To: Design
Subject: New locking pliers

Plumbers, fitters and car repairers need a hand tool that clamps pipe, rounded nuts or sheet metal and stays clamped with no hand on it. We want our own locking pliers for them. It is a mid-priced tool. Cost matters, but a tool that slips or bends comes back to us. Plan for 200,000 a year.

What it has to do:
- Lock on anything from thin sheet up to 35 mm, measured at the jaw tips. The user sets the opening without tools, and the setting stays put between jobs.
- Clamp with at least 2.5 kN in the middle of the jaws, for a squeeze of no more than 300 N from one hand.
- Take a 300 N squeeze at any setting without bending for good.
- Let go with one hand, for 100 N or less at the finger, and then open by itself.
- Bite steel pipe, and nuts and bolts up to class 8.8.

Limits:
- No longer than 260 mm with the jaws shut, to fit the usual tool roll.
- The jaw end no wider than 16 mm over everything, to get between fittings.
- No more than 600 g.
- It lives in damp vans and wet cellars, and gets a drop of oil now and then at best.

We are a steel hand-tool maker. Two limits on the shop: we can't cut a thread across a seam, and nothing can be formed once it has been quench-hardened. Assembly is by hand, with no selecting or fitting of pieces.

**Design reasoning**

**What the brief comes down to**

The work sits about 39 mm ahead of the jaw's pivot, so I rate the tool at 3 kN there: 3,000 N × 39 mm = 117 N m about the pivot. The clamp has to keep that load with the hand gone, then give it up to one finger. Dimensions along the tool run from the rear end of the fixed handle, on the screw's axis.

**1. Getting 2.5 kN from one hand**

Plain pliers with a catch lose. The jaws take 61 mm of the 260 mm, which leaves 199 mm behind the pivot. Even a hand at the very end gives only 300 × 199 / 39 = 1.5 kN. A screw clamp has the force, but needs turning for every grip.

I choose a toggle. The moving handle (40.8 mm between pivots) and a link (67.5 mm) form a strut between the moving jaw and the frame. As they straighten, the leverage rises steeply. The last of the stroke springs the jaws and frame, and that spring is the clamping force.

**2. Staying shut**

The middle joint passes the straight line by 1.0 mm, and the work then pushes the handle further shut. A lobe on the link stops it there, landing on the release lever's nose, which rests on the floor of the moving handle.

**3. Setting the opening**

A pivot that shifts between notches loses: the clamping force comes from the last few tenths of a millimetre, so millimetre steps would be slack or jammed. Instead an M10 × 1.5 screw moves the link's rear end. Its 24 mm of travel opens the locking gap from zero to 42 mm, about 2.6 mm a turn. The lead angle is 3 degrees, so friction holds the setting under load. At least 11.8 mm of thread stays engaged up to that gap.

**4. Guiding the link's tail**

The tail is a 7 mm slice of a 15.6 mm ball. It swings in the screw's cupped tip and slides in a 15.8 mm tube. The link, 5 mm thick, passes through a 5.4 mm slot that the ball can't pass. With the jaws shut the link lies 19.5 degrees off the axis, so the side thrust is 3.8 kN × sin 19.5° = 1.3 kN, and it presses the ball against the tube's closed side.

**5. A frame that fits in 16 mm at the jaws**

A forged frame would need cheeks of about 3 mm: 6.4 + 6 + 4 mm of rivet heads = 16.4 mm, too wide, and its guide would have to be bored. I press it from 1.8 mm sheet: 10 mm over the cheeks and 14 mm over the heads. The same strip rolls into the tube and, at the rear, a collar.

The collar has a seam, which we can't thread across. So a plain bush, 11 × 12.5 mm, is brazed in and then tapped. Two dovetails lock the seam. If a hard squeeze puts 6.8 kN on the screw, the braze carries 6,800 / (π × 11 × 12.5) = 16 MPa.

The sheet is 16MnCr5, with a hard case over a tough core. I estimate up to 410 MPa at its edge at the rated bite.

**6. Jaws for pipe, nuts and sheet**

Both are forged 42CrMo4, hardened to 50 HRC, well above a class 8.8 bolt's 34 HRC at most. Each has a hollow arc of 20 mm radius with coarse teeth, then an 8.5 mm flat with fine teeth. The pads taper from 13.5 to 11 mm wide.

The flats are parallel at a gap of 7 mm, so thin sheet is held at the very tips. The fixed jaw's tang is 6.3 mm thick and the moving jaw 6 mm, so the tang keeps the cheeks from pinching the moving jaw.

**7. Pivots that can't be pinched**

The worst joint is the jaw's pivot, at 5.4 kN with the jaws nearly shut. Each pivot rivet has a 7 mm body with a shoulder that the near cheek seats on, so setting the rivet can't squeeze the joint. At the 6 mm tail the shear is 2,700 / 28.3 = 95 MPa.

**8. Letting go with one finger**

Pulling the handles apart takes two hands. A small lever in the moving handle has its finger pad about 70 mm from its pivot and its nose's contact 18 to 19 mm away, so it multiplies the finger by about 3.8. It pushes the middle joint back to 3.6 mm short of the line; whether that clears the friction of dry pivots has still to be worked out. An extension spring then opens the jaws with 6 to 24 N.

**How each piece is made at 200,000 a year**

- **Fixed handle:** blanked, pressed to a U, pierced, and rolled shut round the bush while soft. Then brazed, tapped, hardened and plated as one with it. This asks for one thickness and gentle changes of section.
- **Bush:** cold headed and pierced, plain outside.
- **Jaws:** drop forged with 5 degrees of draft, drilled, teeth broached straight across, hardened, ground where they run between the cheeks.
- **Moving handle and release lever:** C45 sheet of 1.8 and 1.2 mm, blanked, pressed, pierced, hardened.
- **Link:** blanked from 5 mm C45; one coining stroke forms the ball and the pivot's bosses.
- **Screw:** cold headed from 23MnB4, thread and knurl rolled.
- **Rivets:** cold headed, and soft enough to set.
- **Spring:** coiled from 0.8 mm wire, which must be hard-drawn, not quench-hardened, as its long hook is closed in assembly.
- All pieces are nickel plated against damp.

Wire, strip and bar are bought in; no finished part is.

**Order of assembly**

1. Finish the fixed handle and bush as one.
2. Enter the link's tail where the channel is open and draw it back into the tube.
3. Slide in the fixed jaw's tang and set its two rivets.
4. Close the spring's long hook in the moving jaw's eye, hook the other end on the handle's tab, and rivet the jaw's pivot.
5. Rivet the release lever into the moving handle.
6. Rivet that handle to the jaw and to the link.
7. Run in the screw, oil the joints, and try locking and release.

**Check against the brief**

| Target | Verdict |
|---|---|
| Sheet to 35 mm | Met: the tips meet, and it locks up to 42 mm |
| Tool-free setting that stays | Tool-free: met, by the knurled knob. Staying put: to be tested against knocks, since at wide settings the fully open jaw takes the link off the screw and leaves it unloaded |
| 2.5 kN for 300 N | To be tested; I estimate about 5 kN |
| No bending at 300 N | To be tested; see below. At the estimated 5 kN the stresses are two thirds above those at the rated bite: about 680 MPa in the frame, 920 MPa in the fixed jaw and 160 MPa of shear in the jaw's pivot rivet, whose bending must be worked out before release |
| Release at 100 N or less | Missed at the worst: with dry pivots, or after locks above about 4.5 kN, which a 300 N squeeze can reach. At a 3 kN bite with oiled pivots I estimate about 65 N, to be tested. Before production the lever's rivet must move toward its nose for more leverage, with room in the moving handle for the finger's longer travel, and the release must be tried with dry pivots after a 300 N squeeze. The model still has the rivet in its old place and lacks that extra room |
| Opens by itself | To be tested with dry pivots: the spring pulls in every position, but with only about 6 N at the widest |
| Bites steel pipe and class 8.8 | Met on hardness; grip and tooth wear to be tested |
| 260 mm | Met: about 235 mm, to the release lever's tail |
| 16 mm wide | Met: 14 mm over the rivet heads |
| 600 g | Met: about 540 g |
| Damp | To be tested |
| Assembly without selecting or fitting | Not shown: tolerances must be set that keep the middle joint's 1.0 mm past the line and the tang's 0.1 mm of play |
| Mid price | Not costed: pieces and hand assembly must be priced at 200,000 a year |

**Weak spots I accept**

- The pivot rivets are the weakest pieces. They stay soft enough to set, so their reserve rests on the hardening that cold heading gives. The one at the jaw's pivot needs the first overload test.
- The fixed jaw is only about 10.6 mm deep where it passes over the moving jaw's pivot. I estimate up to 550 MPa there at the rated bite.
- The teeth are no harder than the jaw's body, so they will wear sooner than separately hardened ones.
- Nothing stops the screw from being turned right out.

design.py (build123d, millimetres) builds the pieces and their assembly, and ends with product, the parts list, where each made piece names the folder of its shop programs. Its other words: bodies: what moves as one, the first standing still; joins: how the copies of a body hold; joints: a tree, each at 0 in the pose drawn; after: joints that move first; stops: copies that meet at the end of a range; loops: pins that close a linkage; springs: their two ends; order: each copy with the way it comes from, and how far; show: about six seconds of the product at work; stands: false if it is held, hung or bolted down; yearly: how many are made in a year; spec: the ratings, loads, sizes and flows of such a product.

FILE: design.py
"""Curved-jaw locking pliers, 10 inch class. Every piece lies about its own plane z = 0, but for the screw and the spring, which are drawn along z."""
from math import atan, atan2, cos, degrees, pi, radians, sin, sqrt

from build123d import *

# Outlines are corners (x, y, radius). Channels are rows (x, y of the back, half width), with a height where they close to a tube.

# Stock and fits
SHEET = 1.8  # both handles
WEB = 6  # the moving jaw and the link's boss, which turn in the channels
CHANNEL = WEB + 0.4  # between the cheeks of either handle
TANG = CHANNEL - 0.1  # the fixed jaw slides in, and keeps the cheeks off the moving jaw
WIDTH = CHANNEL + 2 * SHEET
HOLE, SMALL_HOLE, PLAY = 6, 4, 0.2
PIVOT = 7.2  # the oiled bores at A, B and C: 3 kN between the jaws puts 5.4 kN on A

# Linkage. The screw lies on the x axis, and the collar ends at x = 0
A = Vector(149, -5)  # the moving jaw's pivot, on the fixed handle
B = Vector(2.5, -32.5)  # the moving handle's, on the moving jaw
C = Vector(39, -12)  # the toggle link's, on the moving handle
E = Vector(95, -6)  # the release lever's, on the moving handle
LINK_L = 67.5  # from C to the middle of the link's tail
FIXED_ANGLE, JAW_ANGLE, HANDLE_ANGLE = -6, -49, 227
JAW_RIVETS = [(166.5, 12), (129, 4)]
LOCKED = 78.1  # the link's swing about C: 2.3 degrees, or 1 mm, past dead centre
RAISED, RELEASED, FREED = -6.5, 15.1, 67.7  # the lever's swing from locked to pressed, and the link's swing then: C is 3.6 mm short of dead centre
SHUT, WIDEST = 645, -5170  # the screw's turn at which the tips lock on nothing, and at which the link's tail meets the neck: 42 mm

# Fixed handle
BUSH_D, BUSH_L, BUSH_X = 11, 12.5, 0.5
COLLAR_R, TUBE_R = BUSH_D / 2 + SHEET, 9.7
ROUND_ROWS = [(x, r, r, 2 * r + 0.1) for x, r in [(0, COLLAR_R), (BUSH_X + BUSH_L, COLLAR_R), (15.5, 7.7), (18, 8.6), (20.5, 9.4), (23, TUBE_R), (53, TUBE_R)]]
COLLAR_ROWS, NECK_ROWS, TUBE_ROWS = ROUND_ROWS[:2], ROUND_ROWS[1:-1], ROUND_ROWS[-2:]
FLARE_ROWS = [TUBE_ROWS[-1], (57.5, 10.4, 9.4, 21.5), (62, 11.2, 9, 28)]  # the link's tail enters here, and is drawn back under the lips
GRIP_ROWS = [FLARE_ROWS[-1][:3], (74, 12.3, 9), (86, 13.7, 8.7), (98, 15.4, 7.7), (110, 17.3, 6), (122, 19.2, WIDTH / 2)]
CHEEK_ROWS = [GRIP_ROWS[-1], (180, 27, WIDTH / 2)]
FIXED_FORM = [COLLAR_ROWS, NECK_ROWS, TUBE_ROWS, FLARE_ROWS, GRIP_ROWS, CHEEK_ROWS]
CHEEK_EDGE = [(176, 35, 0), (174.5, 6, 20), (162, -16, 15), (125, -9.9, 0), (98, -4.8, 100), (62, -6.8, 0)]
TUBE_EDGE = [(54, -8.2, 10), (28, -8.4, 20), (18, -10, 0), (0, -10, 0), (0, 35, 0)]
SLOT_X, SLOT_W = 15.5, 5.4
SEAM_TABS, SEAM_TAB_R, SEAM_NECK_R, SEAM_W, SEAM_DEPTH = [(5, 1.8), (11, 1.8)], 2, 0.9, 0.3, 0.5  # two dovetails lock the seam, and the braze fills it up to a groove
TAB_ROOT, TAB_R, TAB_ANGLE, TAB_L, TAB_W = Vector(80, 12.1), 3, 50, 6.5, 3  # the spring's tab

# Jaws, with A at the origin and the tips on the x axis
REACH = 60
FIXED_TILT = -7  # the flats at the tips are parallel at a gap of 7
FIXED_TIP, MOVING_TIP = Location((REACH, 0, 0), FIXED_TILT), Pos(REACH, 0) * Rot(180, 0, 0)
FIXED_JAW = [(61.3, -1, 1.5), (61.8, 9, 10), (47, 22.3, 40), (31, 29.5, 22), (20, 26.2, 20), (-28, 17, 6.5), (-28, -0.8, 6), (-17, -0.8, 3), (-12, -6, 2),
             (-10.5, 11, 9), (5, 11, 14), (13.5, 5, 5), (24.6, 4.8, 1.5), (26.5, 1.2, 2), (40, 7.5, 18), (52, -0.1, 3)]  # the tang, which reaches up to the channel's round back and whose horn stops the moving jaw
MOVING_JAW = [(60, 1, 1.5), (60, -6.5, 10), (45, -21.5, 30), (22, -29.8, 40), (8.5, -42, 8), (-6, -41, 8), (-5.8, -25, 20), (-7.2, -19, 10), (-5, -11, 10),
              (-10.5, 3.5, 7.5), (2.5, 10.5, 7.5), (14.5, -2.8, 1.5), (24.6, -1.4, 1.5), (25.6, 2.5, 2), (39.5, -4.5, 18), (52, 1, 3)]
EYE, EYE_D = Vector(0.5, -18.5), 6.5
DRAFT, EDGE_R, PAD_R, COVE_R = 5, 1, 1.2, 3

# The toothed pad of either jaw, with its tip at the origin
PAD = [(-35.5, -5, 2), (-35, 5, 8), (-26, 12, 14), (-10, 11, 40), (6, 3.5, 2), (6, -5, 2)]
PAD_L, PAD_W, TAPER_L, PAD_TIP_W = 36, 13.5, 25, 11
ARC_R, GULLETS, GULLET_STEP, GULLET_D, GULLET_DEPTH = 20, 7, 11, 4, 1.1  # coarse teeth for round work
FLAT_L, FINE_GULLETS, FINE_PITCH, FINE_D, FINE_DEPTH = 8.5, 4, 2, 2, 0.5  # fine teeth for sheet
ARC_SPAN = GULLETS * GULLET_STEP
ARC_CENTRE = Vector(-FLAT_L - ARC_R * sin(radians(ARC_SPAN / 2)), -ARC_R * cos(radians(ARC_SPAN / 2)))

# Moving handle, with B at the origin
BACK_R, SPOON_R = 4.5, 6.5
EAR_ROWS = [(-12, 16, WIDTH / 2), (7, 13.5, WIDTH / 2)]
HANDLE_ROWS = [(x, y, WIDTH / 2) for x, y in [(10, 10.6), (29, 7.8), (48, 5.1), (67, 3.4), (86, 4.8), (105, 9.3)]]
SPOON_ROWS = [HANDLE_ROWS[-1], (119, 14, 5.6), (133, 18.3, 6.5), (147, 21, 7), (161, 23.1, 7.1)]
HANDLE_FORM = [EAR_ROWS, [EAR_ROWS[-1], HANDLE_ROWS[0]], HANDLE_ROWS, SPOON_ROWS]
HANDLE_EDGE = [(10, 30, 0), (10, 7.3, 1.5), (-9, 10.5, 9), (-9, -6.6, 8), (41, -21.6, 20), (62, -15.3, 80), (85, -11.8, 80), (102, -11, 14),
               (126, 6.8, 60), (152, 16.8, 12), (158.5, 20.6, 0), (158.5, 30, 0)]

# Release lever, with E at the origin
LEVER_T, LEVER_W, LEVER_R, FINGER_R = 1.2, CHANNEL - PLAY, 3, 4.5
HUB_ROWS = [(x, y, LEVER_W / 2) for x, y in [(-6, 7.4), (4.5, 8.2), (15, 8.6)]]
NOSE_ROWS = [(-24, 4.8, 2.6), (-15, 6.3, 2.6), HUB_ROWS[0]]  # pinched in, so that the link's lobe covers both its edges
FINGER_ROWS = [HUB_ROWS[-1], (31, 9.1, 3.7), (47, 9.2, 4.6), (63, 9.1, 5), (79, 10.6, 5)]
LEVER_FORM = [NOSE_ROWS, HUB_ROWS, FINGER_ROWS]
LEVER_EDGE = [(-23, 15, 0), (-23, 3, 0), (-13.5, 3, 4), (-5, -5.5, 5), (8, -5.5, 8), (21, 1.2, 30), (54, 3.2, 10), (63, 6.6, 20), (77.5, 8.4, 0), (77.5, 15, 0)]

# Toggle link, with the middle of its tail at the origin
LINK_T = 5
BOSS_R, MOAT_R = 5, 6.1  # a groove coined round C throws up a boss as high as it is deep, which centres the link in the channel
TAIL_R = TUBE_R - SHEET - 0.1  # the tail is coined to a slice of a ball, which beds in the tube and in the screw's tip
EAR_W, EAR_R, DISH_R, DISH_DEPTH = 7, 6, 4.4, 0.75  # a dish in each face throws up the same volume as a rim, which is wider than the slot
LINK = [(0, 6, 0), (0, -5.6, 0), (24.5, -5.8, 9), (27.8, -20.5, 4.8), (36.5, -20.5, 4.8), (39.5, -7.8, 8), (73, -9, 9),
        (86.4, 8.3, 2.5), (60, 7.2, 20), (28, -0.6, 8), (23, 8, 3), (12, 8, 20)]  # the nose beyond C stops the opening

# Adjusting screw: thread M10 x 1.5, ISO 261, rolled 6e and tapped 6G, which leaves room for the nickel. Its tip is cupped for the link's tail
THREAD, PITCH, BLANK_D = 10, 1.5, 9
SCREW_L, TIP_D, TIP_L, CUP_R, CUP_DEPTH = 50, 8, 3, TAIL_R + PLAY, 0.8
KNOB_D, KNOB_L, KNOB_R = 20, 9, 1.2
KNURLS, KNURL_ROWS, KNURL_STEP, KNURL_DEPTH = 28, 5, 1.4, 0.5

# Rivets
HEAD_D, HEAD_H, DOME_R, RIM_R = 9, 2, 1.9, 1.2
PIVOT_HEAD_D = 10  # on the far side
SMALL_HEAD_D, SMALL_HEAD_H, SMALL_BORE = 6.5, 1.2, 2.6

# Extension spring, 1.15 N/mm: it pulls 6 N with the jaws at their widest and 24 N with them shut
WIRE, COIL_R, COILS, FITTED_PITCH = 0.8, 2.75, 20.5, 1.8
FREE_PITCH = 1.45  # 7 shorter than it is fitted
KINK_R, LEG_L, LEG_LEAN = 1.5, 16, 6.5
HOOK_R, HOOK_END, HOOK_END_L = 2.5, 120, 3  # the long hook is square below, so that the jaw bears on it next to the leg, and round above
ANCHOR = Vector(76.5, 8.2)  # the middle of the hook on the tab

# Where the pieces lie
up = Pos(0, 0, KNOB_D / 2)
fixed_at = Location(A, FIXED_ANGLE)
jaw_at = Location(A, JAW_ANGLE)
pin_b, eye = (jaw_at * Pos(B)).position, (jaw_at * Pos(EYE)).position
handle_at = Location(pin_b, HANDLE_ANGLE)
pin_c, pin_e = (handle_at * Pos(C)).position, (handle_at * Pos(E)).position
tail = Vector(pin_c.X - sqrt(LINK_L**2 - pin_c.Y**2), 0)
link_at = Location(tail, degrees(atan2(pin_c.Y, pin_c.X - tail.X)))
screw_at = Pos(tail.X - TAIL_R + CUP_DEPTH - SCREW_L, 0) * Rot(0, 90, 0)
spring_at = Plane(ANCHOR, x_dir=(0, 0, 1), z_dir=eye - ANCHOR).location
tang_holes = [(fixed_at.inverse() * Pos(p)).position for p in JAW_RIVETS]


def outline(corners):
    with BuildSketch() as sketch:
        with BuildLine():
            FilletPolyline([c[:2] for c in corners], radius=[c[2] for c in corners], close=True)
        make_face()
    face = sketch.face()
    return face if face.normal_at().Z > 0 else -face


def trough(form, wall, corner):
    """The outside of a channel that opens toward -y, or with wall the room in it. Its back is round, or flat between corner radii."""
    with BuildPart() as body:
        for rows in form:
            for x, back, half, height in [(*row, 60)[:4] for row in rows]:
                with BuildSketch(Plane.YZ.offset(x)), Locations((back - height / 2, 0)):
                    if corner:
                        RectangleRounded(height - 2 * wall, 2 * (half - wall), min(corner, half - 0.1) - wall)
                    else:
                        SlotOverall(height - 2 * wall, 2 * (half - wall))
            loft()
    return body.part


def pressing(form, wall, edge, corner=None, end_r=None):
    """A pressed channel, trimmed to its edge; end_r rounds its tail."""
    with BuildPart() as sheet:
        add(trough(form, 0, corner))
        add(trough(form, wall, corner), mode=Mode.SUBTRACT)
        extrude(outline(edge), WIDTH, both=True, mode=Mode.INTERSECT)
        if end_r:
            box = sheet.part.bounding_box()
            with BuildSketch(Plane.XZ):
                RectangleRounded(2 * box.max.X, box.size.Z + 0.2, end_r)
            extrude(amount=box.size.Y, both=True, mode=Mode.INTERSECT)
    return sheet.part


def pivot_holes(*points):
    """For shoulder rivets: the far cheek grips the knurled neck, the near one the tail."""
    with BuildPart() as holes, Locations(*points):
        Cylinder(PIVOT / 2, WIDTH, align=(Align.CENTER, Align.CENTER, Align.MAX))
        Cylinder(HOLE / 2, 2 * WIDTH)
    return holes.part


def spring_tab():
    """Lanced from the fixed handle's back: the tab, and the window that it leaves."""
    with BuildPart() as tab:
        with BuildSketch():
            with BuildLine():
                Line(TAB_ROOT + (1, 0), TAB_ROOT)
                bend = JernArc(TAB_ROOT, (-1, 0), TAB_R, TAB_ANGLE)
                PolarLine(bend @ 1, TAB_L, direction=bend % 1)
            trace(line_width=SHEET)
        extrude(amount=TAB_W / 2, both=True)
    with BuildPart() as window, Locations(TAB_ROOT):
        Box(TAB_L + TAB_R, 3 * SHEET, TAB_W, align=(Align.MAX, Align.CENTER, Align.CENTER))
    return tab.part, window.part


def dovetails(gap=0):
    """The far half of the collar's seam, laid flat: its edge along x, and the two tabs that stand beyond it."""
    with BuildSketch() as edge:
        with Locations((0, gap)):
            Rectangle(2 * (SLOT_X + 1 - gap), 2 * SEAM_TAB_R, align=(Align.CENTER, Align.MAX))
        with Locations(SEAM_TABS):
            Circle(SEAM_TAB_R + gap)
        fillet(edge.vertices().filter_by(lambda v: 0 < v.X < SLOT_X and abs(v.Y - gap) < 0.01), SEAM_NECK_R - gap)
    return edge.face()


def make_fixed_handle():
    tab, window = spring_tab()
    with BuildPart() as seam:
        extrude(Plane.XZ * (dovetails(SEAM_W) - dovetails()), WIDTH, dir=(0, -1, 0))
        Cylinder(COLLAR_R - SEAM_DEPTH, 4 * SLOT_X, rotation=(0, 90, 0), mode=Mode.SUBTRACT)
    with BuildPart() as handle:
        add(pressing(FIXED_FORM, SHEET, CHEEK_EDGE + TUBE_EDGE))
        with BuildSketch(Plane.XZ), Locations((SLOT_X, 0)):  # the slot for the link
            SlotOverall(GRIP_ROWS[0][0], SLOT_W, align=(Align.MIN, Align.CENTER))
        extrude(amount=WIDTH + 1, mode=Mode.SUBTRACT)
        add([seam.part, window, pivot_holes(A)], mode=Mode.SUBTRACT)
        add(tab)
        with Locations(JAW_RIVETS):
            Hole(HOLE / 2)
    return handle.part


def make_threaded_bush():
    with BuildPart() as bush:
        with BuildSketch(Plane.YZ):
            Circle(BUSH_D / 2)
            Circle(THREAD / 2, mode=Mode.SUBTRACT)
        extrude(amount=BUSH_L)
    return bush.part


def make_moving_handle():
    with BuildPart() as handle:
        add(pressing(HANDLE_FORM, SHEET, HANDLE_EDGE, BACK_R, SPOON_R))
        add(pivot_holes((0, 0), C), mode=Mode.SUBTRACT)
        with Locations(E):
            Hole(SMALL_HOLE / 2)
    return handle.part


def make_release_lever():
    with BuildPart() as lever:
        add(pressing(LEVER_FORM, LEVER_T, LEVER_EDGE, LEVER_R, FINGER_R))
        Hole(SMALL_HOLE / 2)
    return lever.part


def make_toggle_link():
    with BuildPart() as link:
        Sphere(TAIL_R)
        Box(2 * TAIL_R + 1, 2 * TAIL_R + 1, EAR_W, mode=Mode.INTERSECT)
        extrude(outline(LINK), LINK_T / 2, both=True)
        with Locations(Plane.XY.offset(EAR_W / 2), (-Plane.XY).offset(EAR_W / 2)):
            Cone(DISH_R, EAR_R, (EAR_W - LINK_T) / 2 + DISH_DEPTH, align=(Align.CENTER, Align.CENTER, Align.MAX), mode=Mode.SUBTRACT)
        with Locations((LINK_L, 0)):
            with Locations((0, 0, -LINK_T / 2), (0, 0, LINK_T / 2)):
                Cylinder(MOAT_R, WEB - LINK_T, mode=Mode.SUBTRACT)
            Cylinder(BOSS_R, WEB)
            Hole(PIVOT / 2)
    return link.part


def forging(corners, web, tip):
    """A jaw as forged: a drafted web with a pad raised on each side, and stock for the teeth."""
    with BuildPart() as relief:
        extrude(outline(PAD), PAD_W / 2)
        draft(relief.faces().group_by(Axis.Z)[1], Plane.XY, 2 * DRAFT)
        fillet(relief.edges().group_by(Axis.Z)[-1], PAD_R)
        Box(4 * REACH, 4 * REACH, web)
        fillet(relief.faces().filter_by(Plane.XY).sort_by(Axis.Z)[-2].inner_wires()[0].edges(), COVE_R)
        mirror(about=Plane.XY)
    with BuildPart() as jaw:
        extrude(outline(corners), PAD_W / 2 + 0.2)
        draft(jaw.faces().group_by(Axis.Z)[1], Plane.XY, DRAFT)
        add(tip * relief.part, mode=Mode.INTERSECT)
        sides = jaw.faces().filter_by(lambda f: f.bounding_box().min.Z < 0.1 < f.center().Z)
        fillet(sides.edges().filter_by(lambda e: e.bounding_box().min.Z > 0.1), EDGE_R)
        split(bisect_by=Plane((REACH, 0, PAD_TIP_W / 2), z_dir=((PAD_W - PAD_TIP_W) / 2, 0, TAPER_L)), keep=Keep.BOTTOM)
        mirror(about=Plane.XY)
    return jaw.part


def mouth():
    """What is cut across a pad: a flat, a hollow arc, and round gullets in both."""
    with BuildSketch() as cut:
        with Locations((-PAD_L, 0)):
            Rectangle(2 * PAD_L, 2 * ARC_R, align=(Align.MIN, Align.MAX))
        with Locations(ARC_CENTRE):
            Circle(ARC_R)
            with PolarLocations(ARC_R + GULLET_DEPTH - GULLET_D / 2, GULLETS, 90 - (ARC_SPAN - GULLET_STEP) / 2, ARC_SPAN):
                Circle(GULLET_D / 2)
        with Locations((-FLAT_L / 2, FINE_DEPTH - FINE_D / 2)), GridLocations(FINE_PITCH, 0, FINE_GULLETS, 1):
            Circle(FINE_D / 2)
    return cut.face()


def make_fixed_jaw():
    with BuildPart() as jaw:
        add(forging(FIXED_JAW, TANG, FIXED_TIP))
        extrude(FIXED_TIP * mouth(), PAD_W, both=True, mode=Mode.SUBTRACT)
        with Locations(tang_holes):
            Hole(HOLE / 2)
    return jaw.part


def make_moving_jaw():
    with BuildPart() as jaw:
        add(forging(MOVING_JAW, WEB, MOVING_TIP))
        extrude(MOVING_TIP * mouth(), PAD_W, both=True, mode=Mode.SUBTRACT)
        with Locations((0, 0), B):
            Hole(PIVOT / 2)
        with Locations(EYE):
            Hole(EYE_D / 2)
    return jaw.part


KNOB = [(0, -KNOB_L, 0), (KNOB_D / 2, -KNOB_L, KNOB_R), (KNOB_D / 2, 0, KNOB_R), (BLANK_D / 2, 0, 0.5)]
TIP = [(TIP_D / 2, SCREW_L, 0), (0, SCREW_L, 0)]


def make_adjusting_screw():
    with BuildPart() as diamond:  # one print of the knurl
        with BuildSketch(Plane.YZ.offset(KNOB_D / 2 + 0.02)):
            Polygon((-1, 0), (0, 0.1 - KNURL_STEP), (1, 0), (0, KNURL_STEP - 0.1), align=None)
        loft([*diamond.pending_faces, Vertex(KNOB_D / 2 - KNURL_DEPTH, 0, 0)])
    rows = [Pos(0, 0, (row - (KNURL_ROWS - 1) / 2) * KNURL_STEP - KNOB_L / 2) * Rot(0, 0, row * 180 / KNURLS) for row in range(KNURL_ROWS)]
    with BuildPart() as screw:
        shank = [(BLANK_D / 2, 2, 0), (THREAD / 2, 2 * PITCH, 0), (THREAD / 2, SCREW_L - TIP_L, 0)]
        revolve(Plane.XZ * outline(KNOB + shank + TIP), Axis.Z)
        with Locations((0, 0, SCREW_L - CUP_DEPTH + CUP_R)):
            Sphere(CUP_R, mode=Mode.SUBTRACT)
        with Locations(rows), PolarLocations(0, KNURLS):
            add(diamond.part, mode=Mode.SUBTRACT)
    return screw.part


def make_jaw_rivet():
    """Set so hard that its shank, which goes in with play, swells to fill the holes."""
    with BuildPart() as body:
        Cylinder(HEAD_D / 2, WIDTH + 2 * HEAD_H)
        fillet(body.edges().filter_by(GeomType.CIRCLE), DOME_R)
        Cylinder(HEAD_D, WIDTH, mode=Mode.SUBTRACT)
        Cylinder(HOLE / 2, WIDTH)
    return body.part


def make_pivot_rivet():
    """Fast in both cheeks: its knurled neck is driven into the far one, and its tail set in the near one. Its shoulder keeps the joint from being pinched."""
    neck, shank, tail, grip, shoulder = PIVOT / 2, (PIVOT - PLAY) / 2, HOLE / 2, WIDTH / 2, CHANNEL / 2
    top = grip + HEAD_H
    with BuildPart() as body:
        revolve(Plane.XZ * outline([(0, -top, 0), (PIVOT_HEAD_D / 2, -top, RIM_R), (PIVOT_HEAD_D / 2, -grip, 0), (neck, -grip, 0), (neck, -shoulder - PLAY, 0), (shank, -shoulder, 0),
                                    (shank, shoulder, 0), (tail, shoulder, 0), (tail, grip, 0), (HEAD_D / 2, grip, 0), (HEAD_D / 2, top, RIM_R), (0, top, 0)]), Axis.Z)
    return body.part


def make_lever_rivet():
    """Semi-tubular: a flat head below, the hollow end rolled over above."""
    shank, head, bore, grip = (SMALL_HOLE - PLAY) / 2, SMALL_HEAD_D / 2, SMALL_BORE / 2, WIDTH / 2
    top = grip + SMALL_HEAD_H
    with BuildPart() as body:
        revolve(Plane.XZ * outline([(0, -top, 0), (head, -top, 0.8), (head, -grip, 0), (shank, -grip, 0), (shank, grip, 0), (head, grip, 0), (head, top, 0.8),
                                    (bore, top, 1), (bore, top - 2, 0), (0, top - 2.6, 0)]), Axis.Z)
    return body.part


def spring_path(pitch):
    """The wire's middle line along z: a short hook, the coil, a leg, and a long hook with its end curled in."""
    lead = atan(pitch / (2 * pi * COIL_R))
    aside, along = KINK_R * (1 - sin(lead)), KINK_R * cos(lead)
    with BuildLine(Plane.XZ) as rear:
        CenterArc((0, 0), COIL_R, 180, 180)
        neck = Line((COIL_R, 0), (COIL_R, COIL_R))
    coil = Helix(pitch, COILS * pitch, COIL_R, (0, aside, COIL_R + along))
    out = coil @ 1 + (0, -aside, along)
    with BuildLine(Plane.XZ) as front:
        straight = Line((out.X, out.Z), (out.X, out.Z + 1))
        for radius, angle, length in ((KINK_R, LEG_LEAN, LEG_L), (KINK_R, -90 - LEG_LEAN, WEB + PLAY), (HOOK_R, -HOOK_END, HOOK_END_L)):
            bend = JernArc(straight @ 1, straight % 1, radius, angle)
            straight = Line(bend @ 1, bend @ 1 + (bend % 1) * length)
    kinks = [TangentArc(neck @ 1, coil @ 0, tangent=neck % 1), TangentArc(coil @ 1, out, tangent=coil % 1)]
    return Wire([*rear.edges(), kinks[0], coil, kinks[1], *front.edges()])


def wire(path):
    with BuildPart() as spring:
        with BuildSketch(Plane(path @ 0, z_dir=path % 0)):
            Circle(WIRE / 2)
        sweep(path=path)
    return spring.part


def make_spring():
    return wire(spring_path(FITTED_PITCH))


if __name__ == "__main__":
    jaw_rivet, pivot_rivet = make_jaw_rivet(), make_pivot_rivet()
    assembly = Compound(children=[
        up * make_fixed_handle(),  # Fixed handle-1
        up * Pos(BUSH_X, 0) * make_threaded_bush(),  # Threaded bush-1
        up * fixed_at * make_fixed_jaw(),  # Fixed jaw-1
        up * jaw_at * make_moving_jaw(),  # Moving jaw-1
        up * handle_at * make_moving_handle(),  # Moving handle-1
        up * link_at * make_toggle_link(),  # Toggle link-1
        up * handle_at * Pos(E) * make_release_lever(),  # Release lever-1
        up * screw_at * make_adjusting_screw(),  # Adjusting screw-1
        up * spring_at * make_spring(),  # Spring-1
        *[up * Pos(p) * jaw_rivet for p in JAW_RIVETS],  # Jaw rivet
        *[up * Pos(p) * pivot_rivet for p in (A, pin_b, pin_c)],  # Pivot rivet
        up * Pos(pin_e) * make_lever_rivet(),  # Lever rivet-1
    ])


def at(point):
    return list((up * Pos(point)).position)


def piece(folder, material, **more):
    return {"folder": folder, "material": material, "finish": "nickel", **more}

def hinge(name, on, moves, pin, **more):
    return {"name": name, "type": "hinge", "on": on, "moves": moves, "at": at(pin), "axis": [0, 0, 1], **more}

def bite(copy, place):
    """3 kN of clamping force in the middle of a jaw's arc."""
    point = (place * Pos(ARC_CENTRE + (0, ARC_R))).position
    return {"on": copy, "newtons": 3000, "at": at(point), "way": list(place.y_axis.direction)}


thread = {"d": THREAD, "pitch": PITCH}
from_below = {"from": [0, 0, -1], "travel": 25}
product = {
    "name": "Locking pliers",
    "yearly": 200000,
    "pieces": {
        "Fixed handle": piece("fixed_handle", "case-hardening steel 16MnCr5", set=True),  # its rear is rolled shut round the bush while it is soft and bare
        "Threaded bush": piece("threaded_bush", "bolt steel 23MnB4", threads=[{**thread, "male": False, "from": [0, 0, 0], "to": [BUSH_L, 0, 0]}]),
        "Fixed jaw": piece("fixed_jaw", "alloy steel 42CrMo4"),
        "Moving jaw": piece("moving_jaw", "alloy steel 42CrMo4"),
        "Moving handle": piece("moving_handle", "steel C45"),
        "Toggle link": piece("toggle_link", "steel C45"),
        "Release lever": piece("release_lever", "steel C45"),
        "Adjusting screw": piece("adjusting_screw", "bolt steel 23MnB4", threads=[{**thread, "male": True, "from": [0, 0, 2 * PITCH], "to": [0, 0, SCREW_L]}]),
        "Spring": piece("spring", "spring steel", set=True),  # its long hook is bent shut in the jaw's eye
        "Jaw rivet": piece("jaw_rivet", "cold-heading steel C10C", set=True),
        "Pivot rivet": piece("pivot_rivet", "bolt steel 23MnB4", set=True),
        "Lever rivet": piece("lever_rivet", "cold-heading steel C10C", set=True),
    },
    "bodies": {
        "frame": ["Fixed handle-1", "Threaded bush-1", "Fixed jaw-1", "Jaw rivet-1", "Jaw rivet-2", "Pivot rivet-1"],
        "jaw": ["Moving jaw-1"],
        "handle": ["Moving handle-1", "Pivot rivet-2", "Pivot rivet-3", "Lever rivet-1"],
        "link": ["Toggle link-1"],
        "lever": ["Release lever-1"],
        "screw": ["Adjusting screw-1"],
    },
    "joins": [
        ["Threaded bush-1", "Fixed handle-1", "braze"],  # copper, in the furnace; the two are then tapped, hardened and plated as one
        *[[copy, "Fixed handle-1", "stake"] for copy in ("Jaw rivet-1", "Jaw rivet-2", "Pivot rivet-1")],  # the jaw rivets clamp the tang between the cheeks
        *[[copy, "Moving handle-1", "stake"] for copy in ("Pivot rivet-2", "Pivot rivet-3", "Lever rivet-1")],
    ],
    "joints": [
        hinge("jaw", "frame", "jaw", A),  # at wide settings it opens 8 degrees further, to the tang's horn, and the link then leaves the screw
        hinge("knuckle", "jaw", "handle", pin_b),
        hinge("squeeze", "handle", "link", pin_c, range=[0, LOCKED], after={"release": RAISED}, holds_by="hand"),  # the spring opens it; past dead centre the work holds it shut
        hinge("release", "handle", "lever", pin_e, range=[RAISED, RELEASED], holds_by="hand"),  # when locked, its nose drives the link's lobe
        {"name": "adjust", "type": "screw", "on": "frame", "moves": "screw", "at": at(tail), "axis": [1, 0, 0], "pitch": PITCH,
         "range": [WIDEST, SHUT], "after": {"release": RAISED, "squeeze": LOCKED}},  # beyond WIDEST the screw leaves the link behind, and comes right out
    ],
    "loops": [{"between": ["screw", "link"], "type": "ball", "at": at(tail), "axis": [0, 0, 1]}],  # the spring and the work keep the ball in the screw's cup, and the tube guides it
    "stops": [
        {"joint": "squeeze", "at": 0, "between": ["Toggle link-1", "Moving handle-1"]},
        {"joint": "squeeze", "at": LOCKED, "between": ["Toggle link-1", "Release lever-1"]},
        {"joint": "release", "at": RAISED, "between": ["Release lever-1", "Moving handle-1"]},
        {"joint": "release", "at": RELEASED, "between": ["Release lever-1", "Moving handle-1"]},
        {"joint": "adjust", "at": WIDEST, "between": ["Toggle link-1", "Fixed handle-1"]},
        {"joint": "adjust", "at": SHUT, "between": ["Moving jaw-1", "Fixed jaw-1"]},
    ],
    "springs": [{"copy": "Spring-1", "from": ["frame", at(ANCHOR)], "to": ["jaw", at(eye)]}],
    "order": [
        {"group": "frame", "steps": [{"put": ["Threaded bush-1"]}, {"put": ["Fixed handle-1"], "from": [0, 1, 0], "travel": 30}]},
        {"put": ["@frame"]},
        {"put": ["Toggle link-1"], "path": [[22, 0, 0], [0, -25, 0]]},
        {"put": ["Fixed jaw-1"], "from": [0, -1, 0], "travel": 45},
        {"put": ["Jaw rivet-1", "Jaw rivet-2"], **from_below},
        {"group": "jaw", "steps": [{"put": ["Moving jaw-1"]}, {"put": ["Spring-1"], **from_below}]},
        {"put": ["@jaw"], "path": [[-4, -4, 0], [20, -30, 0]]},  # the spring is hooked on its tab, and the jaw drawn forward to its pivot
        {"put": ["Pivot rivet-1"], **from_below},
        {"group": "handle", "steps": [
            {"put": ["Moving handle-1"]},
            {"put": ["Release lever-1"], "from": [-1, 1, 0], "travel": 30},
            {"put": ["Lever rivet-1"], **from_below}]},
        {"put": ["@handle"], "from": [0, -1, 0], "travel": 50},
        {"put": ["Pivot rivet-2", "Pivot rivet-3"], **from_below},
        {"put": ["Adjusting screw-1"], "from": [-1, 0, 0], "travel": 45},
    ],
    "show": [
        {"move": {"adjust": SHUT - 10, "squeeze": 8}, "seconds": 1.2},
        {"move": {"squeeze": LOCKED, "release": RAISED}, "seconds": 2},
        {"move": {"release": RELEASED, "squeeze": FREED - 0.2}, "seconds": 1.2},
        {"move": {"release": 0, "squeeze": 0}, "seconds": 1.6},
    ],
    "stands": False,
    "spec": {
        "grams": 540,
        "mates": [["Threaded bush-1", "M10"]],
        "work": [{"drive": "squeeze", "by": "hand", "out": "jaw", "travel": 38}],
        "loads": [bite("Fixed jaw-1", fixed_at * FIXED_TIP), bite("Moving jaw-1", jaw_at * MOVING_TIP),
                  {"joint": "squeeze", "newtons": 300}, {"joint": "release", "newtons": 100}, {"joint": "adjust", "newton_metres": 13.6}],
    },
}
